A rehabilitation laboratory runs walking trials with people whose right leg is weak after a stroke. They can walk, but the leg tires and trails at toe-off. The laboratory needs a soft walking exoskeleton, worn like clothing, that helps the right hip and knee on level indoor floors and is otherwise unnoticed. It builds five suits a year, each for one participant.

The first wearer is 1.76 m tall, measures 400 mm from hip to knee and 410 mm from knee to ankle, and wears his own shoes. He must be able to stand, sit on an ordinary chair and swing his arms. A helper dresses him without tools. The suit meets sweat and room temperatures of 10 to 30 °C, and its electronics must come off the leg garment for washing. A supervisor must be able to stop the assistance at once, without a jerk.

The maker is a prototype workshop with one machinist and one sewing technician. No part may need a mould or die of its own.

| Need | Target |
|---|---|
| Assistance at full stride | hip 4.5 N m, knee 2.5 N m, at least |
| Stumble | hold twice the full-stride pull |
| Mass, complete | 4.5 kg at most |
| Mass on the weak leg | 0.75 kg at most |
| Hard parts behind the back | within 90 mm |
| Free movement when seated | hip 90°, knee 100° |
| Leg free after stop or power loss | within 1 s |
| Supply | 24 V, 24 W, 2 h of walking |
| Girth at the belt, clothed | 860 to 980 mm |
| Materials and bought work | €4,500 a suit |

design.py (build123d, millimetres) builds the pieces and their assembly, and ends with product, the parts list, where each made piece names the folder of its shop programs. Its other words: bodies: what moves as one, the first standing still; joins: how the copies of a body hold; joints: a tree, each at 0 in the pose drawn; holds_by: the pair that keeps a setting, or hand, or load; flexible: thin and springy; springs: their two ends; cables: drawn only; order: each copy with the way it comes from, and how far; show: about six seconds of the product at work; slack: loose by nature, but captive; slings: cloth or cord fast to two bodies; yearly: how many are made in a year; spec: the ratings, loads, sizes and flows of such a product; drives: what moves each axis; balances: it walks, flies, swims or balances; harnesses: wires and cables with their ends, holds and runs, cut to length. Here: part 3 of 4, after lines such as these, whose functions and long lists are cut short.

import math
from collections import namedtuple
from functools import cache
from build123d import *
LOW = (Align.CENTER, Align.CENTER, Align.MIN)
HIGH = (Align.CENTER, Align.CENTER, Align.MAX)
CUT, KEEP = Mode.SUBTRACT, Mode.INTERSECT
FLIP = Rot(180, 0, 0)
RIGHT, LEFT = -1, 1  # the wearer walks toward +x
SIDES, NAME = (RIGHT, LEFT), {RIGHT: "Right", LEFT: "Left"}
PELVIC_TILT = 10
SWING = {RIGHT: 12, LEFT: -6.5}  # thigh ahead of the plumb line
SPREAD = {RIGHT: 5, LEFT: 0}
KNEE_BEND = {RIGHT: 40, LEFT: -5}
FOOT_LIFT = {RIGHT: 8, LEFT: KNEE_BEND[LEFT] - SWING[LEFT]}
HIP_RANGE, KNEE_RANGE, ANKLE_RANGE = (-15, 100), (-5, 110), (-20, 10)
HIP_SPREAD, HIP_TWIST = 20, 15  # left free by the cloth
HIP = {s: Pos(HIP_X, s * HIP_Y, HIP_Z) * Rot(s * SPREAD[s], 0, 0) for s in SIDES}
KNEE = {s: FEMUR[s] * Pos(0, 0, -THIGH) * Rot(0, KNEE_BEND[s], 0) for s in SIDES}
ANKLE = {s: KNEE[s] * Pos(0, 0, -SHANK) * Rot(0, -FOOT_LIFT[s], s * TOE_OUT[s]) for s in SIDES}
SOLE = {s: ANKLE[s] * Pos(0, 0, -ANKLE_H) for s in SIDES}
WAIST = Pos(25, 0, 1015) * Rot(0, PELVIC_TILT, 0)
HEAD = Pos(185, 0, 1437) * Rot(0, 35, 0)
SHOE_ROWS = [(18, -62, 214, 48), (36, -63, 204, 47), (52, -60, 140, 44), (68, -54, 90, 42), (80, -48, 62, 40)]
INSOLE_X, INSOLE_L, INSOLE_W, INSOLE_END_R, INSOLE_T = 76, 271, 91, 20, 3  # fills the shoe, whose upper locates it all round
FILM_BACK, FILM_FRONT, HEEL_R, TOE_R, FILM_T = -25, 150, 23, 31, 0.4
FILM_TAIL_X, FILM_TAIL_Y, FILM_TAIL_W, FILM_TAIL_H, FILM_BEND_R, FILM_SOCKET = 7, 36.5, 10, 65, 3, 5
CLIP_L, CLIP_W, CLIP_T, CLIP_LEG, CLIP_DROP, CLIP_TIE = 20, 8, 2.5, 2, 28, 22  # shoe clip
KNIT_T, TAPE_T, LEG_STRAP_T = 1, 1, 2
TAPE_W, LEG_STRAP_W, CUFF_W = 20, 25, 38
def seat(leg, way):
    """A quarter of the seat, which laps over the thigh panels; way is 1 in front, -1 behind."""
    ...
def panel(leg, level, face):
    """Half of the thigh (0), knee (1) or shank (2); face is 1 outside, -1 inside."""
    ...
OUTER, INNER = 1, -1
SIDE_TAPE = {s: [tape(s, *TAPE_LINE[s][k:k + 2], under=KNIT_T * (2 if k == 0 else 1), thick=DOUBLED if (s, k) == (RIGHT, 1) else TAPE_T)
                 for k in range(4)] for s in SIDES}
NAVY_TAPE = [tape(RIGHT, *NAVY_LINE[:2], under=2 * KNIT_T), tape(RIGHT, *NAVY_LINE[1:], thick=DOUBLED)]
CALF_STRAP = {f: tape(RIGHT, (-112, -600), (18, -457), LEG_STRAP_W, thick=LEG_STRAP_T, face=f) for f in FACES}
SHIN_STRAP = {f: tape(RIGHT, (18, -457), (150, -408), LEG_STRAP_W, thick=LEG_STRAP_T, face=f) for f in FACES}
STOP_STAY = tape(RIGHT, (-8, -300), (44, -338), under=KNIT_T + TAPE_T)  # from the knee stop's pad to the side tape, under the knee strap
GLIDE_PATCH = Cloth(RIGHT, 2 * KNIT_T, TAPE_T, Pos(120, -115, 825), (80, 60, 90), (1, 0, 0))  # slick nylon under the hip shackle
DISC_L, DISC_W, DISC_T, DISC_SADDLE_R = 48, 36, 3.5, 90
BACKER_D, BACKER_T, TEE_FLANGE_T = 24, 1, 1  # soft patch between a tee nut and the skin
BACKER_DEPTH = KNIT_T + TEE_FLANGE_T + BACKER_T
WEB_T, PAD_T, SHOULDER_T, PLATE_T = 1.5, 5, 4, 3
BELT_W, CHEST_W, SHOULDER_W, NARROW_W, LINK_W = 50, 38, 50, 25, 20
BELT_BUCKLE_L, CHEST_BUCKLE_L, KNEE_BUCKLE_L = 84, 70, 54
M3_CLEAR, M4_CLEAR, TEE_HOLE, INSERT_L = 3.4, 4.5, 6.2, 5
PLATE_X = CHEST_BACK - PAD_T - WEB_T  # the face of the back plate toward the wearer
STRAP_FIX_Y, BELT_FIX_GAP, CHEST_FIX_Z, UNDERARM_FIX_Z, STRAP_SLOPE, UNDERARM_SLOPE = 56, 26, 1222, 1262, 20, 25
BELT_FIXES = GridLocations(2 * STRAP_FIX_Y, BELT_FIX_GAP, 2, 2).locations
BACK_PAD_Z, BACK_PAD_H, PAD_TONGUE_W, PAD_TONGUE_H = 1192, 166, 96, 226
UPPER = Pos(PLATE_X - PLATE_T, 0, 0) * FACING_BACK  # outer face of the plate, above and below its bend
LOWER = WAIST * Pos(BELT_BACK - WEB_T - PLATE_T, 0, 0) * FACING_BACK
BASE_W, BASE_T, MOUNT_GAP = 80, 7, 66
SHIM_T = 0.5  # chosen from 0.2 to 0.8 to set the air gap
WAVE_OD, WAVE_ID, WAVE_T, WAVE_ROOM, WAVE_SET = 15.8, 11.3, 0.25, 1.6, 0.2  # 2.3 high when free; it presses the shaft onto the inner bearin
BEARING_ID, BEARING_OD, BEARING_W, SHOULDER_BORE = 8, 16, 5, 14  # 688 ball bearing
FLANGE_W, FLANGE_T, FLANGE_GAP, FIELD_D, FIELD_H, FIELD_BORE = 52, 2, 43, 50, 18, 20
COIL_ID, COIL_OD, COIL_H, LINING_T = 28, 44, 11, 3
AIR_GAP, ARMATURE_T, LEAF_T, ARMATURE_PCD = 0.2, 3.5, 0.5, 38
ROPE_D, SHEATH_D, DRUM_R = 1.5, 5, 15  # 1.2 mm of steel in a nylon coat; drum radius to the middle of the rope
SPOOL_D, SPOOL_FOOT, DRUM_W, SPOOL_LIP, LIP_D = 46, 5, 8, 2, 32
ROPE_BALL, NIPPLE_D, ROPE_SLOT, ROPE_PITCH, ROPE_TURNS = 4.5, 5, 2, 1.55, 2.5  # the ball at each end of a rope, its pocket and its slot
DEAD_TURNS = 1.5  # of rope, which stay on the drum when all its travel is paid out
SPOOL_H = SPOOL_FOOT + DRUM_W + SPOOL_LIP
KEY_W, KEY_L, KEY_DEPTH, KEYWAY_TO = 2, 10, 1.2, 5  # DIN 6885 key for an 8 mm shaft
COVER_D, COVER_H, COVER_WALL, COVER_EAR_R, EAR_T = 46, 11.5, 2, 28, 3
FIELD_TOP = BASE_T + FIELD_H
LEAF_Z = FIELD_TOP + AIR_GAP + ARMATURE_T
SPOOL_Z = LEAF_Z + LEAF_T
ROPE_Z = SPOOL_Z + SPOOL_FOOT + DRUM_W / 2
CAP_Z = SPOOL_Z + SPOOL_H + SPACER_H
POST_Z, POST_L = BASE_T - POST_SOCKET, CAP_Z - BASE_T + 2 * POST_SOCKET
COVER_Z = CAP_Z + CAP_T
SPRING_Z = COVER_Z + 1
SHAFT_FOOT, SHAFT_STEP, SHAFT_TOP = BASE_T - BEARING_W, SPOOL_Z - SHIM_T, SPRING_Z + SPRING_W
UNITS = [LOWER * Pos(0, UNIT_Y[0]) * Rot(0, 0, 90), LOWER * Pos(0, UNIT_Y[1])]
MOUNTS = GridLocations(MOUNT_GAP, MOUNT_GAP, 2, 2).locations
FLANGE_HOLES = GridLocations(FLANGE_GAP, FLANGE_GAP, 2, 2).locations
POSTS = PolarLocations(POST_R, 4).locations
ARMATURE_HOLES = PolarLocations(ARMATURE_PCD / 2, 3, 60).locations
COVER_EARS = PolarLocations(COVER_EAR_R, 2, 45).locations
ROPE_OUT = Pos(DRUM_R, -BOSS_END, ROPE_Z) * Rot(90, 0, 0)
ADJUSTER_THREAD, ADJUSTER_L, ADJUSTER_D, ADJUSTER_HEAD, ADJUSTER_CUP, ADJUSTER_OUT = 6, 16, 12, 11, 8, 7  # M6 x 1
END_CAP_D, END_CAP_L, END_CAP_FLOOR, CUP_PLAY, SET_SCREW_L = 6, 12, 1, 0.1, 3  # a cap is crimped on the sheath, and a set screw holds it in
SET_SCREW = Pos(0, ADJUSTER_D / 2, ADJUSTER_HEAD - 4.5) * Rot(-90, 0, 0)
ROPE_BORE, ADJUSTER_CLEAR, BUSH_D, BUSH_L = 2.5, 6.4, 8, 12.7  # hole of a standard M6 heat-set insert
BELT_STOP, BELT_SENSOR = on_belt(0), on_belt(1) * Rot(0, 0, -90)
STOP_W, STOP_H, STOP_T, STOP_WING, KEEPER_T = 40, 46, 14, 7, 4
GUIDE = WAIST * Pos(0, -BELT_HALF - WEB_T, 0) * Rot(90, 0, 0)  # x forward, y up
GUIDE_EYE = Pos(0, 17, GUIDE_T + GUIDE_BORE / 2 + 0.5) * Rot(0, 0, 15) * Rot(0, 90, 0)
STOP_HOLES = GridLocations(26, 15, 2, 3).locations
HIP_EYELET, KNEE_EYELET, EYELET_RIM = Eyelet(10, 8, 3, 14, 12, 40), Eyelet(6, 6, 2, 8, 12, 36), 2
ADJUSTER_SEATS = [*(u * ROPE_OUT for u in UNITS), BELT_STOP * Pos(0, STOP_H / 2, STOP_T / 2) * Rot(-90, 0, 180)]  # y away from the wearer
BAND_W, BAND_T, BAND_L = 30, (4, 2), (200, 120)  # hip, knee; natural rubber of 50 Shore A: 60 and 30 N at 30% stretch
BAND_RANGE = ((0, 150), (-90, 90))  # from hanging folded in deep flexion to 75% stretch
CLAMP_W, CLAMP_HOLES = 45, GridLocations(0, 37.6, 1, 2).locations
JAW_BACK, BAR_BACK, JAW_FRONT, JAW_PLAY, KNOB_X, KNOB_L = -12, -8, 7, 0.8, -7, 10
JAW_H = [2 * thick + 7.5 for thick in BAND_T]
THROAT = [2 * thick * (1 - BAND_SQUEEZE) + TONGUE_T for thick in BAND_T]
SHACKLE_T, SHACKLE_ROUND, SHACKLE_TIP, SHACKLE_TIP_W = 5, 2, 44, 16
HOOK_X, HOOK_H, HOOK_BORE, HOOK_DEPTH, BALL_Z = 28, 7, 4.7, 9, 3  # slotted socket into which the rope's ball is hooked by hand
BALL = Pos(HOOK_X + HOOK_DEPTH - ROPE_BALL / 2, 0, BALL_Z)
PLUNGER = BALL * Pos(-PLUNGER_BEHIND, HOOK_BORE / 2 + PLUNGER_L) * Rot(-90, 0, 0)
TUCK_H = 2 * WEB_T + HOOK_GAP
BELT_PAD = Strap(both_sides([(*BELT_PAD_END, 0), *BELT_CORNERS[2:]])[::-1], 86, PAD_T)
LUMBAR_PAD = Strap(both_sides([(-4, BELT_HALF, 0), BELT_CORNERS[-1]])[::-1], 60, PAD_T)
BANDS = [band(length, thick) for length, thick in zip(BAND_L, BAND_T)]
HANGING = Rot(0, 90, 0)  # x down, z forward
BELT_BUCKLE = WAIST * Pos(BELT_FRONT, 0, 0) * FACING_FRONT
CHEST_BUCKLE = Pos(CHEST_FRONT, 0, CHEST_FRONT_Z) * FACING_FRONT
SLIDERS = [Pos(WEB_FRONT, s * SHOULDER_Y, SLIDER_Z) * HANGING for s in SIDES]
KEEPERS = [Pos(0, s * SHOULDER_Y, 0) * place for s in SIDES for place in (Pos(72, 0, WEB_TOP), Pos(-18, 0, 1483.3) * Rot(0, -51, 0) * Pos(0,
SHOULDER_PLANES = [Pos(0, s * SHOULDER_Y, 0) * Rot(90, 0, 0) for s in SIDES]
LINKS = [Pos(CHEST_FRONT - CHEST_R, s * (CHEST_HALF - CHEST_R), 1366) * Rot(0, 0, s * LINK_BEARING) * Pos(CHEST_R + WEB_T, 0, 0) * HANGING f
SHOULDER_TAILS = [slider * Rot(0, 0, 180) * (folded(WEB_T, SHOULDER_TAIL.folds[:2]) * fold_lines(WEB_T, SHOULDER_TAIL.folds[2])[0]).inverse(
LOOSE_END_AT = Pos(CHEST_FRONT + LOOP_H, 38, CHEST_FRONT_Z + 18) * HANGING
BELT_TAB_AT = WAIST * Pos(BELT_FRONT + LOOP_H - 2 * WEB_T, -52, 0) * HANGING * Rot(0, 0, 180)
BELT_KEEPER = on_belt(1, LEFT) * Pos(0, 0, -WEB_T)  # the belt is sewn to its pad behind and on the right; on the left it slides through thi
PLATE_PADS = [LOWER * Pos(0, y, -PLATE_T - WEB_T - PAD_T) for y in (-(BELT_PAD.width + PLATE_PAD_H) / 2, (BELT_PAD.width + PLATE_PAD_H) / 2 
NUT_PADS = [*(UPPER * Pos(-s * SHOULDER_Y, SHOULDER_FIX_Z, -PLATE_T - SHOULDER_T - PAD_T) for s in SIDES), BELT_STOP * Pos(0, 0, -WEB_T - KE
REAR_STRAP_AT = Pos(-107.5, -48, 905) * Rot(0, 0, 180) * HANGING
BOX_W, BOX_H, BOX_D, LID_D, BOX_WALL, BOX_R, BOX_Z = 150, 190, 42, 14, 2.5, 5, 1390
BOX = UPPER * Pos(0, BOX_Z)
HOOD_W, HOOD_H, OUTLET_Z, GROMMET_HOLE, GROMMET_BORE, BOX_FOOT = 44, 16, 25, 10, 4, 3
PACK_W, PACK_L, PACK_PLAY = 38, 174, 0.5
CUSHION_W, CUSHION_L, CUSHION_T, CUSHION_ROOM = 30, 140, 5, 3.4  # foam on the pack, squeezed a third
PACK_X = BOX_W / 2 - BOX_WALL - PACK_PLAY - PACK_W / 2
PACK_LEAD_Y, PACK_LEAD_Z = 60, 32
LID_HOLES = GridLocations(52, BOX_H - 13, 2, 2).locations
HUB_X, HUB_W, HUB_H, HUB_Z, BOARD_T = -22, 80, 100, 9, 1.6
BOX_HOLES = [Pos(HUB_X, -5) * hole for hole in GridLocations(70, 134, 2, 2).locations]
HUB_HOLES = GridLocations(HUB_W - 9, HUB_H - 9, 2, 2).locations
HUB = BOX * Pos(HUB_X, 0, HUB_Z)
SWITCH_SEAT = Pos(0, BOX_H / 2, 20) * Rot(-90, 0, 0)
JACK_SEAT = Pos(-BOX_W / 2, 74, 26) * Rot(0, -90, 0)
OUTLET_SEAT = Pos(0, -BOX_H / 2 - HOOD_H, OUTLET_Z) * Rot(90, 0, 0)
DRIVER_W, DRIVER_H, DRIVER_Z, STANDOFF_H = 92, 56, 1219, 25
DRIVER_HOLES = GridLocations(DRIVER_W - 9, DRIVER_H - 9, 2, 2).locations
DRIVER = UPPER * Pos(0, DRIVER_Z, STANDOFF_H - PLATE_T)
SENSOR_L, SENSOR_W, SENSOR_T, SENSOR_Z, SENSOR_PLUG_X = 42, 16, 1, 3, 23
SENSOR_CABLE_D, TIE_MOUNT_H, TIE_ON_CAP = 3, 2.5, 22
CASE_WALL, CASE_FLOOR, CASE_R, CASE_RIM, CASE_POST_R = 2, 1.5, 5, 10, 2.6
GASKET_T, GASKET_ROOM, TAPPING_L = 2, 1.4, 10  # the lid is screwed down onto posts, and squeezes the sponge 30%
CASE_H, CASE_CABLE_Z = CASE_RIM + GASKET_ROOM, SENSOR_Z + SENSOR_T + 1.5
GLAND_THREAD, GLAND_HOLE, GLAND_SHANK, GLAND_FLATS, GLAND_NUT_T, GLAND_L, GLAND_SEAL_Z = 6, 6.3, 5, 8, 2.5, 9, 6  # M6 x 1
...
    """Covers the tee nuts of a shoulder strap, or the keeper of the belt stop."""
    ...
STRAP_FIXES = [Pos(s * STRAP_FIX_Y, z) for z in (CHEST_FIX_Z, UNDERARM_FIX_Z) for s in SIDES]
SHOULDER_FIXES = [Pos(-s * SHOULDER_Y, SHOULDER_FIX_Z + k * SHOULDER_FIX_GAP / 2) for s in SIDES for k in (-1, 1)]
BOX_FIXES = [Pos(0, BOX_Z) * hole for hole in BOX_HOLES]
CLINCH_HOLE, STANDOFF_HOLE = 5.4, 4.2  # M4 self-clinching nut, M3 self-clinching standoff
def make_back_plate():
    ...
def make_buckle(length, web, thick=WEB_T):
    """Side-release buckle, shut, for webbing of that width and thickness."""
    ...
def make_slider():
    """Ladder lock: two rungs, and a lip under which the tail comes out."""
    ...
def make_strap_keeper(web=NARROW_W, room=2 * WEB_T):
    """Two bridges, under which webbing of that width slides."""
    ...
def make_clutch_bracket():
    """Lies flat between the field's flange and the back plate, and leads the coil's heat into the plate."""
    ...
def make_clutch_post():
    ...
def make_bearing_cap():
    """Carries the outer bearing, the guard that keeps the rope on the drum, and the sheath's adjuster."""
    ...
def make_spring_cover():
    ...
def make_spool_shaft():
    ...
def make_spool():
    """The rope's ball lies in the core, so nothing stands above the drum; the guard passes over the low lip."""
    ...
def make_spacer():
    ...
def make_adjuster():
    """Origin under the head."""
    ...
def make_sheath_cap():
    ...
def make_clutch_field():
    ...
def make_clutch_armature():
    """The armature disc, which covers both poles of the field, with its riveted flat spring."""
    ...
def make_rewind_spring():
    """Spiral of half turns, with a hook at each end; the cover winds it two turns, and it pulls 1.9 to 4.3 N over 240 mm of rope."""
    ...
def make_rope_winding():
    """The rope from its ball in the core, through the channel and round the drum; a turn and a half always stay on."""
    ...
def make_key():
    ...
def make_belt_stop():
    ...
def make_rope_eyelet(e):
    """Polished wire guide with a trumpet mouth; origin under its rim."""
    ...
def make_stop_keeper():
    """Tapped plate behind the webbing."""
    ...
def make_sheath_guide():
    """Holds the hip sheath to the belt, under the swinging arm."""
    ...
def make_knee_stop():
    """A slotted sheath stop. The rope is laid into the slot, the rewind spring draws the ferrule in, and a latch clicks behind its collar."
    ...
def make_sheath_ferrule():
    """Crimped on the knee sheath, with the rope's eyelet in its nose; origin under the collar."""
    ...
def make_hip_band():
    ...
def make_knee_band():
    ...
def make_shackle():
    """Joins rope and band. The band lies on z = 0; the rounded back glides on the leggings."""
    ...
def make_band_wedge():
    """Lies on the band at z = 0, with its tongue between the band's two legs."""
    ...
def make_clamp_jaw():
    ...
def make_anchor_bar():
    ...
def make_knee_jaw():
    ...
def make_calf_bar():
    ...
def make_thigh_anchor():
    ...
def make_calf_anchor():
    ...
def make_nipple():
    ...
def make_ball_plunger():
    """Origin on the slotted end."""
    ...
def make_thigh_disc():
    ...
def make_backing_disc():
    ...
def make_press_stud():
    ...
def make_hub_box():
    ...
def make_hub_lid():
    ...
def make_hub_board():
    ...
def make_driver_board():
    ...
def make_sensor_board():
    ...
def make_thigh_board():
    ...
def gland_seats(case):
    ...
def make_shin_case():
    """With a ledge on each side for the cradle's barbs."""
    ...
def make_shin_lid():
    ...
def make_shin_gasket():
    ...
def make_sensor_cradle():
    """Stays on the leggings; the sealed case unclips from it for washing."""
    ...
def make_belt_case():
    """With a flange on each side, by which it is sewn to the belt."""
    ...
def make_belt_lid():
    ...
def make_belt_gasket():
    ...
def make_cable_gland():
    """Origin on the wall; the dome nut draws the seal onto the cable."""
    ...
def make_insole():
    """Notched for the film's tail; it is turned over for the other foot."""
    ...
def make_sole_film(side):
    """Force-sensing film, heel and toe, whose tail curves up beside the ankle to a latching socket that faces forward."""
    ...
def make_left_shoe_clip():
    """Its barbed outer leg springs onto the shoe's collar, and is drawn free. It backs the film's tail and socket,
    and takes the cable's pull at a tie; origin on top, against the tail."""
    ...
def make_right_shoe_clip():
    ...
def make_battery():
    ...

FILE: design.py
def make_battery_cushion():
    with BuildPart() as part:
        with BuildSketch():
            RectangleRounded(CUSHION_W, CUSHION_L, 4)
        extrude(amount=CUSHION_T)
    return part.part


def make_stop_switch():
    with BuildPart() as part:
        Cylinder(4.5, 10, align=LOW)
        fillet(part.edges().group_by(Axis.Z)[-1], 2.5)
        Cylinder(6.5, 1.5, align=LOW)
        Cylinder(5, 9, align=HIGH)
        Cylinder(4.3, 17, align=HIGH)
        with GridLocations(4, 0, 2, 1):
            Box(0.5, 2.5, 21, align=HIGH)
    return part.part


def make_charge_socket():
    with BuildPart() as part:
        Cylinder(5, 2, align=LOW)
        Cylinder(4, 8, align=HIGH)
        Cylinder(3.25, 13, align=HIGH)
        with BuildSketch(Plane.XY.offset(2)):  # takes a 5.5 x 2.1 barrel plug
            Circle(2.8)
            Circle(1, mode=CUT)
        extrude(amount=-11, mode=CUT)
    return part.part


def make_grommet():
    with BuildPart() as part:
        Cylinder(GROMMET_HOLE / 2, BOX_WALL, align=HIGH)
        with Locations((0, 0, 0.75), (0, 0, -BOX_WALL - 0.75)):
            Cylinder(GROMMET_HOLE / 2 + 1.5, 1.5)
        Hole(GROMMET_BORE / 2)
    return part.part


# ================================================================ standard parts
def make_cap_screw(length):
    """ISO 4762, M3."""
    with BuildPart() as part:
        Cylinder(2.75, 3, align=LOW)
        chamfer(part.edges().group_by(Axis.Z)[-1], 0.3)
        Cylinder(1.5, length, align=HIGH)
        with BuildSketch(Plane.XY.offset(3)):
            RegularPolygon(1.25, 6, major_radius=False)
        extrude(amount=-1.6, mode=CUT)
    return part.part


def make_button_screw(d, length):
    """ISO 7380, M3 or M4."""
    head, height = 1.9 * d, 0.55 * d
    with BuildPart() as part:
        Cylinder(head / 2, height, align=LOW)
        fillet(part.edges().group_by(Axis.Z)[-1], 0.85 * height)
        Cylinder(d / 2, length, align=HIGH)
        with BuildSketch(Plane.XY.offset(height)):
            RegularPolygon((d + 1) / 4, 6, major_radius=False)
        extrude(amount=-0.6 * height, mode=CUT)
    return part.part


def make_sunk_screw(length):
    """ISO 10642, M3."""
    with BuildPart() as part:
        Cone(1.5, 3.36, 1.86, align=HIGH)
        Cylinder(1.5, length, align=HIGH)
        with BuildSketch():
            RegularPolygon(1, 6, major_radius=False)
        extrude(amount=-1.1, mode=CUT)
    return part.part


def make_set_screw():
    """ISO 4026, M3."""
    with BuildPart() as part:
        Cylinder(1.5, SET_SCREW_L, align=HIGH)
        chamfer(part.edges().group_by(Axis.Z)[0], 0.35)
        with BuildSketch():
            RegularPolygon(0.75, 6, major_radius=False)
        extrude(amount=-1.2, mode=CUT)
    return part.part


def make_thumb_screw():
    with BuildPart() as part:
        Cylinder(5, 7, align=LOW)
        fillet(part.edges().group_by(Axis.Z)[-1], 1.5)
        Cylinder(1.5, KNOB_L, align=HIGH)
    return part.part


def make_tapping_screw():
    """2.2 x 10 for plastics: pan head, blunt tip."""
    with BuildPart() as part:
        Cylinder(2.1, 1.8, align=LOW)
        fillet(part.edges().group_by(Axis.Z)[-1], 0.7)
        Cylinder(1.1, TAPPING_L, align=HIGH)
        with Locations((0, 0, 1.8)), PolarLocations(0, 2, angular_range=180):
            Box(2.2, 0.5, 1.8, mode=CUT)
    return part.part


def make_nut(d, flats, height):
    with BuildPart() as part:
        with BuildSketch():
            RegularPolygon(flats / 2, 6, major_radius=False)
            Circle(d / 2, mode=CUT)
        extrude(amount=height)
    return part.part


def make_insert(d, hole, length):
    """As melted into its hole."""
    with BuildPart() as part:
        Cylinder(hole / 2, length, align=HIGH)
        Hole(d / 2)
    return part.part


def make_tie_mount():
    with BuildPart() as part:
        Box(12, 8, TIE_MOUNT_H, align=LOW)
        fillet(part.edges().filter_by(Axis.Z), 2)
        Box(3, 8, 1.3, align=LOW, mode=CUT)
        with GridLocations(8, 4, 2, 2):
            Hole(0.6)  # stitch holes
    return part.part


def make_tee_nut():
    with BuildPart() as part:
        Cylinder(6.5, TEE_FLANGE_T, align=HIGH)
        Cylinder(2.75, 4, align=LOW)
        Hole(2)
    return part.part


def make_clinch_nut():
    with BuildPart() as part:
        Cylinder(3.95, 2, align=LOW)
        Cylinder(CLINCH_HOLE / 2, 0.9, align=HIGH)
        Hole(2)
    return part.part


def make_bearing_outer():
    with BuildPart() as part:
        Cylinder(BEARING_OD / 2, BEARING_W, align=LOW)
        Hole(5.4)
        with Locations((0, 0, 0), (0, 0, BEARING_W)):
            Cylinder(6.9, 0.6, mode=CUT)  # the shields lie below the rings
    return part.part


def make_wave_spring():
    """Three waves, for the outer ring of a 16 mm bearing."""
    rise, turns = WAVE_ROOM + WAVE_SET - WAVE_T, [math.radians(a) for a in range(0, 360, 15)]
    rims = [Edge.make_spline([Vector(d / 2 * math.cos(a), d / 2 * math.sin(a), rise * math.sin(1.5 * a) ** 2) for a in turns],
                             periodic=True, parameters=list(range(len(turns) + 1))) for d in (WAVE_ID, WAVE_OD)]
    with BuildPart() as part:
        extrude(Face.make_surface_from_curves(*rims), amount=WAVE_T, dir=(0, 0, 1))
    return part.part


# ================================================================ places of the fasteners: z points out of the work
def up(z):
    return Pos(0, 0, z)


WASHER_T = 1
MOUNT_SEATS = [unit * hole for unit in UNITS for hole in MOUNTS]
WEB_SEATS = [*(UPPER * fix for fix in STRAP_FIXES), *(LOWER * fix for fix in BELT_FIXES)]
SHOULDER_SEATS = [UPPER * fix for fix in SHOULDER_FIXES]
DISC_SEATS = [disc * up(DISC_T) for disc in DISCS]

AT = {
    "Tee nut": [*(place * up(-PLATE_T - WEB_T) for place in WEB_SEATS), *(place * up(-PLATE_T - SHOULDER_T) for place in SHOULDER_SEATS),
                *(disc * up(-KNIT_T) for disc in DISCS)],
    "Washer": [*WEB_SEATS, *SHOULDER_SEATS, *DISC_SEATS],
    "Strap screw": [place * up(WASHER_T) for place in WEB_SEATS + DISC_SEATS],
    "Unit screw": [place * up(BASE_T) for place in MOUNT_SEATS],
    "Mount screw": [*(BOX * hole * up(BOX_FOOT) for hole in BOX_HOLES), *(place * up(WASHER_T) for place in SHOULDER_SEATS)],
    "Clinch nut": [place * FLIP * up(PLATE_T) for place in (*(UPPER * fix for fix in BOX_FIXES), *MOUNT_SEATS)],
    "Standoff": [DRIVER * hole * up(-STANDOFF_H) for hole in DRIVER_HOLES],
    "Post screw": [unit * post * up(0.1) * FLIP for unit in UNITS for post in POSTS],
    "Clutch post": [unit * post * up(POST_Z) for unit in UNITS for post in POSTS],
    "Field screw": [unit * hole * up(BASE_T + FLANGE_T) for unit in UNITS for hole in FLANGE_HOLES],
    "Armature screw": [unit * hole * up(LEAF_Z) * FLIP for unit in UNITS for hole in ARMATURE_HOLES],
    "Cap screw": [unit * post * up(COVER_Z) for unit in UNITS for post in POSTS],
    "Cover screw": [unit * ear * up(COVER_Z + EAR_T) for unit in UNITS for ear in COVER_EARS],
    "Clamp screw": [BELT_STOP * hole * up(STOP_WING) for hole in STOP_HOLES],
    "Hip jaw screw": [place * hole * up(JAW_H[0]) for place in BAND_ENDS[0] for hole in CLAMP_HOLES],
    "Knee jaw screw": [place * hole * up(JAW_H[1]) for place in BAND_ENDS[1] for hole in CLAMP_HOLES],
    "Thumb screw": [clamp * Pos(KNOB_X, 0, throat + KNOB_L - 0.3) for clamp, throat in zip(CLAMPS, THROAT)],
    "Band wedge": [place * up(thick) for ends, thick in zip(BAND_ENDS, BAND_T) for place in ends],
    "Ball plunger": [clamp * PLUNGER for clamp in CLAMPS],
    "Board screw": [*(HUB * hole * up(BOARD_T) for hole in HUB_HOLES), *(DRIVER * hole * up(BOARD_T) for hole in DRIVER_HOLES)],
    "Lid screw": [BOX * hole * up(BOX_D + LID_D - 3) for hole in LID_HOLES],
    "Sensor screw": [place * hole * up(CASE_H + CASE_WALL) for case, place in CASE_SEATS for hole in case.screws],
    "Cable gland": [place * seat for case, place in CASE_SEATS for seat in gland_seats(case)],
    "Adjuster": [place * up(ADJUSTER_OUT) for place in ADJUSTER_SEATS],
    "Sheath cap": [place * up(ADJUSTER_OUT + ADJUSTER_HEAD - ADJUSTER_CUP) for place in ADJUSTER_SEATS],
    "Set screw": [place * up(ADJUSTER_OUT) * SET_SCREW for place in ADJUSTER_SEATS],
    "Lock nut": ADJUSTER_SEATS,
    "Adjuster insert": ADJUSTER_SEATS,
    "Tie mount": [place for _, place in TIES],
    "Bearing": [unit * up(z) for unit in UNITS for z in (SHAFT_FOOT, CAP_Z)],
}
INSERTS = [  # M3 heat-set inserts: the piece that takes each, and its place
    *((f"Bearing cap-{n}", unit * ear * up(COVER_Z)) for n, unit in enumerate(UNITS, 1) for ear in COVER_EARS),
    *((name, place * hole) for name, place in zip(("Thigh anchor-1", "Calf anchor-1"), ANCHORS) for hole in CLAMP_HOLES),
    *((name, clamp * Pos(KNOB_X, 0, height)) for name, clamp, height in zip(("Clamp jaw-1", "Knee jaw-1"), CLAMPS, JAW_H)),
    *(("Hub box-1", BOX * hole * up(BOX_D)) for hole in LID_HOLES),
    *(("Hub box-1", HUB * hole) for hole in HUB_HOLES),
]
AT["Gland nut"] = [place * up(-CASE_WALL - GLAND_NUT_T) for place in AT["Cable gland"]]
AT["Insert"] = [place for _, place in INSERTS]
FOOTBED = {s: SOLE[s] * up(SHOE_ROWS[0][0]) for s in SIDES}
SHOE_CLIP = {s: FOOTBED[s] * Pos(FILM_TAIL_X, s * (FILM_TAIL_Y + FILM_T / 2), FILM_TAIL_H) for s in SIDES}

if __name__ == "__main__":
    def each(places, piece):
        return [place * piece for place in places]

    def per_unit(z, piece):
        return [unit * up(z) * piece for unit in UNITS]

    assembly = Compound(children=[
        Location() * make_wearer_trunk(),  # Wearer trunk-1
        Location() * make_wearer_hips(),  # Wearer hips-1
        HEAD * make_wearer_head(),  # Wearer head-1
        HEAD * make_wearer_hair(),  # Wearer hair-1
        Location() * make_wearer_arm(RIGHT),  # Wearer right arm-1
        Location() * make_wearer_arm(LEFT),  # Wearer left arm-1
        Location() * make_wearer_thigh(RIGHT),  # Wearer right thigh-1
        Location() * make_wearer_thigh(LEFT),  # Wearer left thigh-1
        Location() * make_wearer_shank(RIGHT),  # Wearer right shank-1
        Location() * make_wearer_shank(LEFT),  # Wearer left shank-1
        *each(SOLE.values(), make_wearer_shoe()),  # Wearer shoe
        *each(SOLE.values(), make_wearer_sole()),  # Wearer sole
        UPPER * make_back_plate(),  # Back plate-1
        UPPER * Pos(0, BACK_PAD_Z, -PLATE_T - WEB_T - PAD_T) * make_back_pad(),  # Back pad-1
        WAIST * make_belt(),  # Belt-1
        WAIST * make_belt_pad(),  # Belt pad-1
        WAIST * up((BELT_PAD.width + LUMBAR_PAD.width) / 2) * make_lumbar_pad(),  # Lumbar pad-1
        BELT_BUCKLE * make_buckle(BELT_BUCKLE_L, BELT_W),  # Belt buckle-1
        BELT_TAB_AT * make_belt_tab(),  # Belt tab-1
        BELT_KEEPER * make_strap_keeper(BELT_W, TUCK_H),  # Belt keeper-1
        *each(PLATE_PADS, make_plate_pad()),  # Plate pad
        *each(NUT_PADS, make_nut_pad()),  # Nut pad
        Pos(PLATE_X + WEB_T, 0, CHEST_FIX_Z) * make_chest_strap(),  # Chest strap-1
        CHEST_BUCKLE * make_buckle(CHEST_BUCKLE_L, CHEST_W),  # Chest buckle-1
        LOOSE_END_AT * make_pull_tab(),  # Pull tab-1
        Pos(PLATE_X + WEB_T, 0, UNDERARM_FIX_Z) * make_underarm_strap(),  # Underarm strap-1
        *each(SHOULDER_PLANES, make_shoulder_strap()),  # Shoulder strap
        *each(SHOULDER_PLANES, make_shoulder_web()),  # Shoulder web
        *each(LINKS, make_link_strap()),  # Link strap
        *each(SHOULDER_TAILS, make_shoulder_tail()),  # Shoulder tail
        *each(SLIDERS, make_slider()),  # Strap slider
        *each(KEEPERS, make_strap_keeper()),  # Strap keeper
        REAR_STRAP_AT * make_rear_strap(),  # Rear strap-1
        REAR_TAB_AT * make_rear_tab(),  # Rear tab-1
        seat(RIGHT, 1).place * make_right_seat_front(),  # Right seat front-1
        seat(RIGHT, -1).place * make_right_seat_back(),  # Right seat back-1
        panel(RIGHT, 0, OUTER).place * make_right_thigh_outer(),  # Right thigh outer-1
        panel(RIGHT, 0, INNER).place * make_right_thigh_inner(),  # Right thigh inner-1
        panel(RIGHT, 1, OUTER).place * make_right_knee_outer(),  # Right knee outer-1
        panel(RIGHT, 1, INNER).place * make_right_knee_inner(),  # Right knee inner-1
        panel(RIGHT, 2, OUTER).place * make_right_shank_outer(),  # Right shank outer-1
        panel(RIGHT, 2, INNER).place * make_right_shank_inner(),  # Right shank inner-1
        SIDE_TAPE[RIGHT][0].place * make_right_seat_tape(),  # Right seat tape-1
        SIDE_TAPE[RIGHT][1].place * make_right_thigh_tape(),  # Right thigh tape-1
        SIDE_TAPE[RIGHT][2].place * make_right_knee_tape(),  # Right knee tape-1
        SIDE_TAPE[RIGHT][3].place * make_right_shank_tape(),  # Right shank tape-1
        seat(LEFT, 1).place * make_left_seat_front(),  # Left seat front-1
        seat(LEFT, -1).place * make_left_seat_back(),  # Left seat back-1
        panel(LEFT, 0, OUTER).place * make_left_thigh_outer(),  # Left thigh outer-1
        panel(LEFT, 0, INNER).place * make_left_thigh_inner(),  # Left thigh inner-1
        panel(LEFT, 1, OUTER).place * make_left_knee_outer(),  # Left knee outer-1
        panel(LEFT, 1, INNER).place * make_left_knee_inner(),  # Left knee inner-1
        panel(LEFT, 2, OUTER).place * make_left_shank_outer(),  # Left shank outer-1
        panel(LEFT, 2, INNER).place * make_left_shank_inner(),  # Left shank inner-1
        SIDE_TAPE[LEFT][0].place * make_left_seat_tape(),  # Left seat tape-1
        SIDE_TAPE[LEFT][1].place * make_left_thigh_tape(),  # Left thigh tape-1
        SIDE_TAPE[LEFT][2].place * make_left_knee_tape(),  # Left knee tape-1
        SIDE_TAPE[LEFT][3].place * make_left_shank_tape(),  # Left shank tape-1
        WAISTBAND.place * make_waistband(),  # Waistband-1
        GLIDE_PATCH.place * make_glide_patch(),  # Glide patch-1
        NAVY_TAPE[0].place * make_navy_seat_tape(),  # Navy seat tape-1
        NAVY_TAPE[1].place * make_navy_thigh_tape(),  # Navy thigh tape-1
        TAPE_KEEPER * make_strap_keeper(TAPE_W, TAPE_T),  # Tape keeper-1
        SEAT_TAB_AT * make_belt_tab(),  # Seat tab-1
        STOP_STAY.place * make_stop_stay(),  # Stop stay-1
        THIGH_STRAP.place * make_thigh_strap(),  # Thigh strap-1
        KNEE_STRAP.place * make_knee_strap(),  # Knee strap-1
        CALF_STRAP[OUTER].place * make_calf_strap_outer(),  # Calf strap outer-1
        CALF_STRAP[INNER].place * make_calf_strap_inner(),  # Calf strap inner-1
        SHIN_STRAP[OUTER].place * make_shin_strap_outer(),  # Shin strap outer-1
        SHIN_STRAP[INNER].place * make_shin_strap_inner(),  # Shin strap inner-1
        ANKLE_STRAP.place * make_ankle_strap(),  # Ankle strap-1
        ANKLE_CUFF.place * make_ankle_cuff(),  # Ankle cuff-1
        KNEE_BUCKLE * make_buckle(KNEE_BUCKLE_L, LEG_STRAP_W, LEG_STRAP_T),  # Knee buckle-1
        *each(DISCS, make_thigh_disc()),  # Thigh disc
        *each([disc * up(-BACKER_DEPTH) for disc in DISCS], make_backing_disc()),  # Backing disc
        *each(STUDS, make_press_stud()),  # Press stud
        *per_unit(0, make_clutch_bracket()),  # Clutch bracket
        *each(AT["Clutch post"], make_clutch_post()),  # Clutch post
        *per_unit(BASE_T, make_clutch_field()),  # Clutch field
        *per_unit(FIELD_TOP - LINING_T - COIL_H, ring(COIL_OD, COIL_ID, COIL_H)),  # Clutch coil
        *per_unit(FIELD_TOP - LINING_T, ring(COIL_OD, COIL_ID, LINING_T)),  # Clutch lining
        *per_unit(FIELD_TOP + AIR_GAP, make_clutch_armature()),  # Clutch armature
        *per_unit(0, make_spool_shaft()),  # Spool shaft
        *each([unit * Pos(BEARING_ID / 2 - KEY_DEPTH, 0, SPOOL_Z + SPOOL_H / 2) * HANGING for unit in UNITS], make_key()),  # Key
        *per_unit(SPOOL_Z, make_spool()),  # Spool
        *per_unit(SPOOL_Z + SPOOL_H - SPOOL_LIP - ROPE_PITCH / 2, make_rope_winding()),  # Rope winding
        *per_unit(SPOOL_Z + SPOOL_H, make_spacer()),  # Spacer
        *each(AT["Bearing"], ring(10.6, BEARING_ID, BEARING_W)),  # Bearing inner
        *each(AT["Bearing"], make_bearing_outer()),  # Bearing outer
        *per_unit(CAP_Z + BEARING_W, make_wave_spring()),  # Wave spring
        *per_unit(SHAFT_STEP, ring(14, BEARING_ID, SHIM_T)),  # Gap shim
        *per_unit(CAP_Z, make_bearing_cap()),  # Bearing cap
        *per_unit(SPRING_Z, make_rewind_spring()),  # Rewind spring
        *per_unit(COVER_Z, make_spring_cover()),  # Spring cover
        *each(AT["Adjuster"], make_adjuster()),  # Adjuster
        *each(AT["Lock nut"], make_nut(6, 10, 3)),  # Lock nut
        BELT_STOP * make_belt_stop(),  # Belt stop-1
        BELT_STOP * up(-WEB_T - KEEPER_T) * make_stop_keeper(),  # Stop keeper-1
        GUIDE * make_sheath_guide(),  # Sheath guide-1
        KNEE_STOP * make_knee_stop(),  # Knee stop-1
        KNEE_STOP * make_stop_pad(),  # Stop pad-1
        FERRULE * make_sheath_ferrule(),  # Sheath ferrule-1
        ROPE_MOUTHS[0] * make_rope_eyelet(HIP_EYELET),  # Rope eyelet-1
        ROPE_MOUTHS[1] * make_rope_eyelet(KNEE_EYELET),  # Knee eyelet-1
        *each(AT["Sheath cap"], make_sheath_cap()),  # Sheath cap
        ANCHORS[0] * BANDS[0].place * make_hip_band(),  # Hip band-1
        ANCHORS[1] * BANDS[1].place * make_knee_band(),  # Knee band-1
        ANCHORS[0] * make_thigh_anchor(),  # Thigh anchor-1
        ANCHORS[1] * make_calf_anchor(),  # Calf anchor-1
        BAND_ENDS[0][1] * make_anchor_bar(),  # Anchor bar-1
        BAND_ENDS[1][1] * make_calf_bar(),  # Calf bar-1
        *each(CLAMPS, make_shackle()),  # Shackle
        CLAMPS[0] * make_clamp_jaw(),  # Clamp jaw-1
        CLAMPS[1] * make_knee_jaw(),  # Knee jaw-1
        *each(AT["Band wedge"], make_band_wedge()),  # Band wedge
        *each([clamp * BALL for clamp in CLAMPS], make_nipple()),  # Rope nipple
        *each(AT["Ball plunger"], make_ball_plunger()),  # Ball plunger
        BOX * make_hub_box(),  # Hub box-1
        BOX * up(BOX_D) * make_hub_lid(),  # Hub lid-1
        HUB * make_hub_board(),  # Hub board-1
        BOX * Pos(PACK_X, 0, BOX_WALL) * make_battery(),  # Battery-1
        BOX * Pos(PACK_X, 0, BOX_WALL + PACK_W) * make_battery_cushion(),  # Battery cushion-1
        BOX * SWITCH_SEAT * make_stop_switch(),  # Stop switch-1
        BOX * SWITCH_SEAT * up(-BOX_WALL) * FLIP * make_nut(10, 16, 5),  # Switch nut-1
        BOX * JACK_SEAT * make_charge_socket(),  # Charge socket-1
        BOX * JACK_SEAT * up(-BOX_WALL) * FLIP * make_nut(8, 13, 4),  # Socket nut-1
        BOX * OUTLET_SEAT * make_grommet(),  # Grommet-1
        DRIVER * make_driver_board(),  # Driver board-1
        BELT_SENSOR * make_belt_case(),  # Belt case-1
        BELT_SENSOR * up(CASE_H) * make_belt_lid(),  # Belt lid-1
        BELT_SENSOR * up(CASE_RIM) * make_belt_gasket(),  # Belt gasket-1
        *each(CRADLES, make_sensor_cradle()),  # Sensor cradle
        *each([place * up(CASE_RIM) for place in SENSORS[1:]], make_shin_gasket()),  # Shin gasket
        *each(AT["Cable gland"], make_cable_gland()),  # Cable gland
        *each(AT["Gland nut"], make_nut(GLAND_THREAD, GLAND_FLATS, GLAND_NUT_T)),  # Gland nut
        *each(SHIN_SENSORS, make_shin_case()),  # Shin case
        *each([place * up(CASE_H) for place in SHIN_SENSORS], make_shin_lid()),  # Shin lid
        *each([place * up(SENSOR_Z) for place in SENSORS[:3]], make_sensor_board()),  # Sensor board
        THIGH_SENSOR * make_shin_case(),  # Thigh case-1
        THIGH_SENSOR * up(CASE_H) * make_shin_lid(),  # Thigh lid-1
        THIGH_SENSOR * up(SENSOR_Z) * make_thigh_board(),  # Thigh board-1
        *each([FOOTBED[RIGHT] * up(FILM_T + INSOLE_T) * FLIP, FOOTBED[LEFT] * up(FILM_T)], make_insole()),  # Insole
        FOOTBED[RIGHT] * make_sole_film(RIGHT),  # Right sole film-1
        FOOTBED[LEFT] * make_sole_film(LEFT),  # Left sole film-1
        SHOE_CLIP[RIGHT] * make_right_shoe_clip(),  # Right shoe clip-1
        SHOE_CLIP[LEFT] * make_left_shoe_clip(),  # Left shoe clip-1
        *each(AT["Insert"], make_insert(3, 4, INSERT_L)),  # Insert
        *each(AT["Adjuster insert"], make_insert(ADJUSTER_THREAD, BUSH_D, BUSH_L)),  # Adjuster insert
        *each(AT["Tie mount"], make_tie_mount()),  # Tie mount
        *each(AT["Clinch nut"], make_clinch_nut()),  # Clinch nut
        *each(AT["Standoff"], ring(STANDOFF_HOLE, 3, STANDOFF_H)),  # Standoff
        *each(AT["Washer"], ring(12, 4.3, WASHER_T)),  # Washer
        *each(AT["Tee nut"], make_tee_nut()),  # Tee nut
        *each(AT["Strap screw"], make_button_screw(4, 6)),  # Strap screw
        *each(AT["Unit screw"], make_button_screw(4, 12)),  # Unit screw
        *each(AT["Mount screw"], make_button_screw(4, 8)),  # Mount screw
        *each(AT["Field screw"], make_cap_screw(6)),  # Field screw
        *each(AT["Armature screw"], make_button_screw(3, 5)),  # Armature screw
        *each(AT["Cap screw"], make_cap_screw(10)),  # Cap screw
        *each(AT["Cover screw"], make_cap_screw(8)),  # Cover screw
        *each(AT["Clamp screw"], make_button_screw(3, 12)),  # Clamp screw
        *each(AT["Hip jaw screw"], make_button_screw(3, 20)),  # Hip jaw screw
        *each(AT["Knee jaw screw"], make_button_screw(3, 16)),  # Knee jaw screw
        *each(AT["Thumb screw"], make_thumb_screw()),  # Thumb screw
        *each(AT["Set screw"], make_set_screw()),  # Set screw
        *each(AT["Post screw"], make_sunk_screw(10)),  # Post screw
        *each(AT["Board screw"], make_cap_screw(6)),  # Board screw
        *each(AT["Lid screw"], make_cap_screw(16)),  # Lid screw
        *each(AT["Sensor screw"], make_tapping_screw()),  # Sensor screw
    ])


# ================================================================ the product
def copies(name, first, last):
    return [f"{name}-{k}" for k in range(first, last + 1)]


def made(material, finish, *names):
    return {name: {"folder": name.lower().replace(" ", "_"), "material": material, "finish": finish} for name in names}


def xyz(v):
    return [round(c, 4) for c in v]


def spot(place, x=0, y=0, z=0):
    return xyz((place * Pos(x, y, z)).position)


def way(place, x=0, y=0, z=1):
    return xyz(((place * Pos(x, y, z)).position - place.position).normalized())


def put(names, place=None, travel=40):
    """A step of the order: the pieces come in against the z of that place."""
    return {"put": [names] if isinstance(names, str) else names, **({"from": way(place), "travel": travel} if place else {})}


def laid(how, *names):
    return [{"put": [name], "in_place": how} for name in names]


def fasten(name, first, last):
    return [put(f"{name}-{k}", AT[name][k - 1], 20) for k in range(first, last + 1)]


def inserts(host):
    return [put(f"Insert-{k}", place, 10) for k, (name, place) in enumerate(INSERTS, 1) if name == host]


def with_inserts(*hosts):
    return [*hosts, *(f"Insert-{k}" for k, (name, _) in enumerate(INSERTS, 1) if name in hosts)]


def group(name, steps, place, travel):
    return [{"group": name, "steps": steps}, put("@" + name, place, travel)]


def adjuster_steps(n):
    seat = ADJUSTER_SEATS[n - 1]
    return [*fasten("Adjuster insert", n, n), *group(f"adjuster {n}", [put(f"Adjuster-{n}"), put(f"Lock nut-{n}", seat * FLIP, 20)], seat, 15),
            *fasten("Sheath cap", n, n), *fasten("Set screw", n, n)]


def bearing(n):
    return [f"Bearing inner-{n}", f"Bearing outer-{n}"]


def unit_steps(n):
    unit = UNITS[n - 1]
    spool = [put(f"Spool-{n}"), put(f"Clutch armature-{n}", unit * FLIP), *fasten("Armature screw", 3 * n - 2, 3 * n), *laid("wound", f"Rope winding-{n}")]
    rotor = [put(f"Spool shaft-{n}"), put(f"Gap shim-{n}", unit), put(f"Key-{n}", unit * HANGING), *group(f"spool {n}", spool, unit, 50),
             put(f"Spacer-{n}", unit), put(bearing(2 * n), unit)]
    return group(f"clutch unit {n}", [
        put(f"Clutch bracket-{n}"), *fasten("Clutch post", 4 * n - 3, 4 * n), *fasten("Post screw", 4 * n - 3, 4 * n), put(bearing(2 * n - 1), unit, 60),
        put([f"Clutch {part}-{n}" for part in ("field", "coil", "lining")], unit, 60), *fasten("Field screw", 4 * n - 3, 4 * n),
        *group(f"rotor {n}", rotor, unit, 60), put(f"Wave spring-{n}", unit),
        *group(f"cap {n}", [put(f"Bearing cap-{n}"), *inserts(f"Bearing cap-{n}"), *adjuster_steps(n)], unit, 50),
        *fasten("Cap screw", 4 * n - 3, 4 * n), put(f"Rewind spring-{n}", unit), put(f"Spring cover-{n}", unit), *fasten("Cover screw", 2 * n - 1, 2 * n)], unit, 80)


CASES, BOARDS = ["Belt case-1", *copies("Shin case", 1, 2), "Thigh case-1"], [*copies("Sensor board", 1, 3), "Thigh board-1"]
LIDS, GASKETS = ["Belt lid-1", *copies("Shin lid", 1, 2), "Thigh lid-1"], ["Belt gasket-1", *copies("Shin gasket", 1, 3)]
GLANDS, LID_SCREWS = [(1, 1), (2, 3), (4, 5), (6, 7)], [(1, 2), (3, 6), (7, 10), (11, 14)]  # first and last copy on each case


def case_steps(n):
    return [*(put(name, SENSORS[n - 1], 15) for name in (CASES[n - 1], *copies("Gland nut", *GLANDS[n - 1]))),
            *fasten("Cable gland", *GLANDS[n - 1]), put(BOARDS[n - 1], SENSORS[n - 1], 15)]


def lid_steps(n):
    return [put(GASKETS[n - 1], SENSORS[n - 1], 15), put(LIDS[n - 1], SENSORS[n - 1], 15), *fasten("Sensor screw", *LID_SCREWS[n - 1])]


def leg_sensor(n):
    return [f"Sensor cradle-{n - 1}", *(names[n - 1] for names in (CASES, BOARDS, GASKETS, LIDS)),
            *copies("Cable gland", *GLANDS[n - 1]), *copies("Gland nut", *GLANDS[n - 1]), *copies("Sensor screw", *LID_SCREWS[n - 1])]


GRIPS = [("Hip", "Clamp jaw-1", "Anchor bar-1", "Thigh anchor-1"), ("Knee", "Knee jaw-1", "Calf bar-1", "Calf anchor-1")]


def band_steps(n):
    place, (axis, upper, lower, foot) = ANCHORS[n - 1], GRIPS[n - 1]
    clamp = [put(f"{axis} band-1"), *(put(wedge, place * Rot(90, 0, 0)) for wedge in copies("Band wedge", 2 * n - 1, 2 * n)), put(f"Shackle-{n}", place * FLIP),
             *group(f"jaw {n}", [put(upper), *inserts(upper)], place, 40), *fasten(f"{axis} jaw screw", 1, 2), *fasten("Thumb screw", n, n)]
    unhook = [xyz(Vector(way(place, -1, 0, 0)) * (HOOK_DEPTH + 1)), xyz(Vector(way(place)) * 30)]
    return [*group(f"anchor {n}", [put(foot), *inserts(foot)], place, 40), *group(f"band {n}", clamp, place, 40),
            put(lower, place), *fasten(f"{axis} jaw screw", 3, 4), {"put": [f"Rope nipple-{n}"], "path": unhook}, *fasten("Ball plunger", n, n)]


def knee_stop_steps():
    return [put("Stop pad-1", KNEE_STOP), put("Knee stop-1", KNEE_STOP),
            *group("ferrule", [put("Sheath ferrule-1"), put("Knee eyelet-1", ROPE_MOUTHS[1])], FERRULE, 45)]


LEVELS = ("thigh", "knee", "shank")
PANELS = {(s, level): [f"{NAME[s]} {level} {face}" for face in (("front", "back") if level == "seat" else ("outer", "inner"))]
          for s in SIDES for level in ("seat", *LEVELS)}
TAPES = {(s, level): f"{NAME[s]} {level} tape" for s, level in PANELS}

LEG_STRAPS = {f"{name} {face}": f"Right {level} {face}" for face in ("outer", "inner") for name, level in (("Shin strap", "knee"), ("Calf strap", "shank"))}
RINGS = {"Thigh strap": "Right thigh outer", "Knee strap": "Right thigh inner", "Ankle strap": "Right shank outer", "Ankle cuff": "Right shank outer"}


def garment(leg, level):
    return [f"{name}-1" for name in (*PANELS[leg, level], TAPES[leg, level])]


def sewn(*pairs):
    return [[a if "-" in a else a + "-1", b if "-" in b else b + "-1", "sew"] for a, b in pairs]


def wearer(finish, *names):
    return {f"Wearer {name}": {"bought": "jointed foam figure, 1.76 m, standing for the wearer", "prop": True, "material": "foam", "finish": finish} for name in names}


def screw(name):
    return {"bought": name, "finish": "stainless steel"}


def leg_joints(s):
    side, hip, lift = NAME[s].lower(), SWING[s] + PELVIC_TILT, FOOT_LIFT[s]
    return [
        {"name": f"{side} hip", "type": "ball", "on": "trunk", "moves": f"{side} thigh", "at": spot(HIP[s]), "axis": [0, -1, 0],
         "range": {"turn": [end - hip for end in HIP_RANGE], "tilt": [-HIP_TWIST, HIP_TWIST], "lean": sorted(s * (SPREAD[s] - end) for end in (0, HIP_SPREAD))},
         "holds_by": "load", "lifted": True},
        {"name": f"{side} knee", "type": "hinge", "on": f"{side} thigh", "moves": f"{side} shank", "at": spot(KNEE[s]), "axis": way(KNEE[s], 0, 1, 0),
         "range": [end - KNEE_BEND[s] for end in KNEE_RANGE], "holds_by": "load", "lifted": True,
         **({"after": {"knee band": BAND_RANGE[1][0]}} if s == RIGHT else {})},
        {"name": f"{side} ankle", "type": "hinge", "on": f"{side} shank", "moves": f"{side} foot", "at": spot(ANKLE[s]), "axis": way(ANKLE[s], 0, -1, 0),
         "range": [end - lift for end in ANKLE_RANGE], "holds_by": "load", "lifted": True}]


GAIT = [(22, 3, 0), (18, 15, -3), (6, 10, 4), (-7, 3, 9), (-18, 8, 10), (-8, 42, -5), (16, 62, 8), (26, 30, 8)]  # thigh, knee, ankle from heel strike
# The thigh sensor gives the thigh's angle, and against the shin sensor the knee's. Two seconds without a step ease both clutches open
LOCK_AT = (22, 32)  # thigh and knee angles below which the clutches hold in walking


def rope_out(n, turn):
    """Rope that the hip (0) or knee (1) draws when it flexes by so much."""
    axis = Axis(HIP[RIGHT].position, (0, -1, 0)) if n == 0 else KNEE[RIGHT].y_axis
    arm, mouth = (place.position - axis.position for place in (ANCHORS[n], ROPE_MOUTHS[n]))
    return (arm.rotate(Axis((0, 0, 0), axis.direction), turn) - mouth).length - (arm - mouth).length


def spool_range(n):
    """The hip (0) or knee (1) spool pays out down to its dead turns, and winds in until the shackle meets the eyelet."""
    bare = (ROPE_MOUTHS[n].position - Vector(spot(CLAMPS[n], SHACKLE_TIP, 0, BALL_Z))).length - EYELET_RIM
    return [round(360 * (DEAD_TURNS - ROPE_TURNS)), round(math.degrees(bare / DRUM_R))]


def stride(k):
    """An eighth of a stride: an open spool follows the rope, a held one lets the band stretch."""
    move = {}
    for s, (thigh, knee, ankle) in ((RIGHT, GAIT[k % 8]), (LEFT, GAIT[(k + 4) % 8])):
        side = NAME[s].lower()
        move |= {f"{side} hip.turn": thigh - SWING[s], f"{side} knee": knee - KNEE_BEND[s], f"{side} ankle": ankle - FOOT_LIFT[s]}
    for n, (axis, drawn) in enumerate((("hip", SWING[RIGHT]), ("knee", KNEE_BEND[RIGHT]))):
        paid = rope_out(n, max(GAIT[k % 8][n], LOCK_AT[n]) - drawn)
        move |= {f"{axis} spool": round(-math.degrees(paid / DRUM_R)), f"{axis} band": round(rope_out(n, GAIT[k % 8][n] - drawn) - paid)}
    return {"move": move, "seconds": 0.35, "steady": True}


def sheath_end(body, n, sense):
    return [body, spot(AT["Sheath cap"][n], z=END_CAP_FLOOR), way(AT["Sheath cap"][n], z=sense)]


SHEATHS = [
    [sheath_end("trunk", 0, 1), ["trunk", [-62, -150, 1085], [0.75, -0.4, -0.5]], ["trunk", spot(GUIDE * GUIDE_EYE), way(GUIDE * GUIDE_EYE)],
     ["trunk", [106, -141, 1106], [0.8, 0.6, 0]], sheath_end("trunk", 2, -1)],
    [sheath_end("trunk", 1, 1), ["trunk", [-191, 56, 750], [0.1, -0.4, -1]],
     ["right thigh", spot(FERRULE), way(FERRULE, z=-1)]],  # 560 long; the slack for sitting hangs behind the seat, inside the swing of the hands
]


def rope(n, axis):
    """From the spool through its sheath and eyelet to the ball in the shackle."""
    unit, clamp, down = UNITS[n], CLAMPS[n], way(CLAMPS[n], -1, 0, 0)
    body, throat = SHEATHS[n][-1][0], ROPE_MOUTHS[n] * up(-1)
    return {"d": ROPE_D, "finish": "#303032 plastic", "through": [
        [f"{axis} spool", spot(unit, DRUM_R, 0, ROPE_Z), way(unit * ROPE_OUT)], *SHEATHS[n],
        [body, spot(throat, z=-4), way(throat)], [body, xyz(throat.position + Vector(down) * 4), down],
        [f"{axis} clamp", spot(clamp, SHACKLE_TIP, 0, BALL_Z), down], [f"{axis} clamp", spot(clamp * BALL), down]]}


def band_ends(n):
    """Where the hip (0) or knee (1) band pulls: at its shackle and at its anchor."""
    bodies = (("hip clamp", "right thigh"), ("knee clamp", "right shank"))[n]
    return [[body, spot(place, z=BAND_T[n] / 2)] for body, place in zip(bodies, BAND_ENDS[n])]


# Supply: the 21.6 V pack (18 to 25.2 V, 1.4 A at most) feeds fuse F1 (2 A) and the stop switch, which cuts every rail and so opens both clutches.
#   +25V, 0.85 A: from converter U4, whatever the charge, by the trunk harness to the driver board. There the watchdog's RUN line switches it
#   on to the two coils (24 V, 0.42 A each) and their reservoir of 4400 uF.
#   +3V3 of the hub, 0.4 A: from converter U1 to the processor and the watchdog.
#   +3V3 of the driver board, 15 mA: from regulator U3 to the bus switch and, by the belt and leg cables, the four sensor boards.
#   HELD_3V3, 0.1 mA: from regulator U6 to the buffers and the latches of the coil switches; it outlives the other rails.
#   The right leg's bus passes through the thigh board to the shin board. Each leg cable parts at an M8 plug pair on the belt.
#   Hip and knee coil: Q1 and Q2 of the driver board, by twisted leads. The charger reaches the pack through D1 and F1.
#   Sole films: the shin boards, by the sole cables.
TRUNK_WIRES = [("+25V", "AWG24 red", 0.85), ("GND", "AWG24 black", 0.85), *((net, "AWG26 black", 0.02) for net in ("SDA", "SCL", "HIP", "KNEE", "RUN"))]
LIFT = SENSOR_CABLE_D / 2 + 0.3
IN_CASE, IN_BELT_CASE = (case.length / 2 + case.shift + GLAND_SEAL_Z - SENSOR_PLUG_X for case in (SHIN_CASE, BELT_CASE))


def plug(board, ref, **more):
    return {"board": board, "ref": ref, **more}


def taped(copy, place):
    """A cable runs along the x of that place, under a loop of tape."""
    return {"by": "tape", "on": copy, "at": spot(place, z=LIFT), "along": way(place, 1, 0, 0)}


def on_plate(across, height):
    return taped("Back plate-1", LOWER * Pos(across, height) * Rot(0, 0, -90))


def tied(k):
    place = TIES[k - 1][1]
    return {"tie": f"Tie mount-{k}", "at": spot(place, z=TIE_MOUNT_H + LIFT), "along": way(place, 1, 0, 0)}


def gland(n, end=0):
    """The upper (0) or lower (1) gland of a case grips the cable."""
    k = GLANDS[n - 1][end]
    return {"by": f"Cable gland-{k}", "at": spot(AT["Cable gland"][k - 1], z=GLAND_SEAL_Z), "along": way(SENSORS[n - 1], 1, 0, 0)}


def cased(n, ref):
    """A plug in a sensor case; its housing goes on once the cable is through the gland."""
    return plug(BOARDS[n - 1], ref, fitted_in_place=True)


def pair(name, after, end, socket, nets, amps, colours=("red", "black"), pins=(1, 2), via=(65,), holds=None, **run):
    return {"name": name, "after": after, "ends": {"a": end, "b": socket}, "holds": holds or {}, "runs": [{"via": ["a", *via, "b"], **run}],
            "wires": [[net, f"a.{k}", f"b.{pin}", f"AWG24 {colour}", amps] for k, (net, pin, colour) in enumerate(zip(nets, pins, colours), 1)]}


def lead_end(copy, by, place, pitch):
    return {"on": copy, "by": by, "at": spot(place), "out": way(place), "row": way(place, 1, 0, 0), "pitch": pitch}


def coil_lead(n, bearing):
    return lead_end(f"Clutch field-{n}", "lead", UNITS[n - 1] * Rot(0, 0, bearing) * Pos(FIELD_D / 2, 0, FIELD_TOP - 7) * HANGING, 1.6)


def sensor_cable(name, after, a, b, nets, holds, via):
    cores = [[net, str(k), str(k), colour, 0.01] for k, (net, colour) in enumerate(zip(nets, ("brown", "white", "green", "yellow")), 1)]
    return {"name": name, "after": after, "ends": {"a": a, "b": b}, "holds": holds, "runs": [["a", *via, "b"]],
            "cables": [{"kind": f"{len(nets)}x0.08 robot cable", "d": SENSOR_CABLE_D, "from": "a", "to": "b", "cores": cores}]}


def bus(k):
    return ["+3V3", "GND", f"SDA{k}>SDA", f"SCL{k}>SCL"]


def through(holds, lengths):
    return [item for pair in zip(lengths, holds) for item in pair] + [lengths[-1]]


def waist_plug(s, sense, mate):
    place = round_belt(s, 76, -14, 15, WEB_T + 6)
    return {"on": "Belt-1", "by": "M8 4", "at": spot(place), "out": way(place, sense, 0, 0), "mates": f"{NAME[s]} {mate}", "after": "@back"}


def waist_cable(s, n, lengths):
    """Down the clutch units and round the belt, to the socket for one leg."""
    holds = {"upper": tied(2 * n + 3), "lower": tied(2 * n + 4), "belt": taped("Belt-1", round_belt(s, 25, -8, -20))}
    return sensor_cable(f"{NAME[s]} waist", "@back", plug("Driver board-1", f"J{3 + n}", keyed="length and a coloured sleeve"),
                        waist_plug(s, -1, "leg.a"), bus(n - 1), holds, through(holds, lengths))


def leg_cable(name, start, n, holds, lengths):
    """Along the side tape and across the joints' axes to a sensor; its ties open, and it comes off with the cases for washing."""
    holds = holds | {"case": gland(n)}
    return sensor_cable(name, BOARDS[n - 1], start, cased(n, "J1"), ["+3V3", "GND", "SDA", "SCL"], holds, through(holds, [*lengths, IN_CASE]))


def sole_cable(s, n, lengths):
    """Tied on both sides of the ankle."""
    line, late = SHOE_CLIP[s] * Pos(0, s * CLIP_W / 2), {"after": f"{NAME[s]} shoe clip-1"}
    film = {"on": f"{NAME[s]} sole film-1", "by": "JST GH 3", "at": spot(line, FILM_TAIL_W / 2, 0, FILM_SOCKET / 2), "out": way(line, 1, 0, 0), "row": way(line, 0, 1, 0)}
    holds = {"case": gland(n, 1), "shin": tied(3 * n - 3) | late,
             "shoe": {"tie": f"{NAME[s]} shoe clip-1", "at": spot(line, CLIP_TIE, 0, FILM_SOCKET / 2), "along": way(line, 1, 0, 0)} | late}
    return sensor_cable(f"{NAME[s]} sole", f"Sensor board-{n}", cased(n, "J2"), film | late, ["+3V3", "HEEL", "TOE"], holds,
                        through(holds, [IN_CASE, *lengths]))


HARNESSES = [
    pair("Battery", "Battery-1", lead_end("Battery-1", "lead", BOX * Pos(PACK_X - PACK_W / 2, PACK_LEAD_Y, PACK_LEAD_Z) * Rot(0, -90, 90), 3),
         plug("Hub board-1", "J1"), ("BAT", "GND"), 1.4),
    pair("Stop switch", "Hub board-1", lead_end("Stop switch-1", "solder", BOX * SWITCH_SEAT * up(-21) * FLIP, 4), plug("Hub board-1", "J2"),
         ("FUSED", "PACK"), 1.4, ("red", "red"), (1, 3)),
    pair("Charging", "Hub board-1", lead_end("Charge socket-1", "solder", BOX * JACK_SEAT * up(-13) * FLIP, 3.5), plug("Hub board-1", "J3"), ("CHARGE", "GND"), 1),
    {"name": "Trunk", "after": "Mount screw-4", "ends": {"a": plug("Hub board-1", "J4"), "b": plug("Driver board-1", "J1", fitted_in_place=True)},
     "holds": {"outlet": {"by": "Grommet-1", "at": spot(BOX * OUTLET_SEAT, z=-BOX_WALL / 2), "along": [0, 0, -1]}},
     "runs": [{"via": ["a", 95, "outlet", 65, "b"], "cover": "braid"}],
     "wires": [[net, f"a.{k}", f"b.{k}", size, amps] for k, (net, size, amps) in enumerate(TRUNK_WIRES, 1)]},
    pair("Hip coil", "Board screw-8", coil_lead(1, 25), plug("Driver board-1", "J2"), ("COILS", "HIP_COIL"), 0.42, cover="twisted",
         via=(95, spot(LOWER, -14, 150, 58))),
    pair("Knee coil", "Board screw-8", coil_lead(2, 25), plug("Driver board-1", "J3"), ("COILS", "KNEE_COIL"), 0.42, ("red", "white"), (1, 3), cover="twisted",
         holds={"pad": taped("Lumbar pad-1", round_belt(RIGHT, 38, 52, -70, 0)) | {"after": "@back"}}, via=(150, "pad", 220, spot(LOWER, 62, 135, 40))),
    sensor_cable("Belt sensor", "Sensor board-1", plug("Driver board-1", "J4", keyed="length and a coloured sleeve"), cased(1, "J1"), bus(0),
                 {"plate": on_plate(58, 72), "belt": taped("Belt-1", round_belt(RIGHT, 25, 10, 10)), "side": taped("Belt-1", round_belt(RIGHT, 80, 3)),
                  "case": gland(1)},
                 [145, "plate", 90, "belt", 110, "side", 128, "case", IN_BELT_CASE]),
    waist_cable(RIGHT, 2, [80, 175, 150, 80]), waist_cable(LEFT, 3, [135, 75, 145, 80]),
    leg_cable("Right leg", waist_plug(RIGHT, 1, "waist.b"), 4, {"thigh": tied(1)}, [243, 38]),
    leg_cable("Right knee", cased(4, "J2"), 2, {"out": gland(4, 1), "knee": tied(2)}, [IN_CASE, 31, 226]),
    leg_cable("Left leg", waist_plug(LEFT, 1, "waist.b"), 3, {"thigh": tied(4), "knee": tied(5)}, [243, 152, 290]),
    sole_cable(RIGHT, 2, [95, 216, 13]), sole_cable(LEFT, 3, [80, 167, 13]),
]

CLUTCH = "electromagnetic single-face clutch with fixed field, 24 V 10 W, 2.4 N m"
SKIN, BLACK_CLOTH, NAVY_CLOTH, RUBBER = "#e0b0a0 paint", "#141416 fabric", "#1c2140 fabric", "#b01828 rubber"

product = {
    "name": "XoSoft soft exosuit, hip and knee",
    "yearly": 5,  # a laboratory's prototype series
    "pieces": {
        **made("fabric", BLACK_CLOTH, *(name for pair in PANELS.values() for name in pair)),  # nylon and elastane knit
        **made("fabric", "white fabric", *TAPES.values()),
        **made("fabric", BLACK_CLOTH, "Waistband", "Thigh strap", "Glide patch", "Backing disc"),
        **made("fabric", "#222224 fabric", *LEG_STRAPS, "Knee strap", "Ankle strap", "Ankle cuff", "Chest strap", "Pull tab", "Underarm strap",
               "Shoulder strap", "Shoulder web", "Link strap", "Shoulder tail", "Stop stay"),
        **made("fabric", BLACK_CLOTH, "Back pad", "Belt pad", "Lumbar pad", "Plate pad", "Nut pad", "Stop pad"),  # spacer mesh
        **made("fabric", NAVY_CLOTH, "Navy seat tape", "Navy thigh tape", "Calf strap outer", "Calf strap inner", "Rear strap"),
        **made("fabric", "#2c3038 fabric", "Belt"),
        **made("fabric", "#b8382a fabric", "Belt tab"),
        "Seat tab": {"folder": "belt_tab", "material": "fabric", "finish": "#901828 fabric"},
        **made("foam", "black foam", "Insole", "Battery cushion"),
        **made("foam", "black foam", "Shin gasket"), **made("foam", "white foam", "Belt gasket"),  # closed-cell silicone sponge
        **made("rubber NR", RUBBER, "Hip band", "Knee band", "Rear tab"),
        **made("aluminium 5052-H32", "black anodised aluminium", "Back plate"),
        **made("aluminium 6061-T6", "aluminium", "Spool", "Clutch bracket", "Clutch post"),
        **made("aluminium 6061-T6", "#3040b0 anodised aluminium", "Shackle"),
        **made("stainless steel 303", "stainless steel", "Spool shaft", "Spacer"),
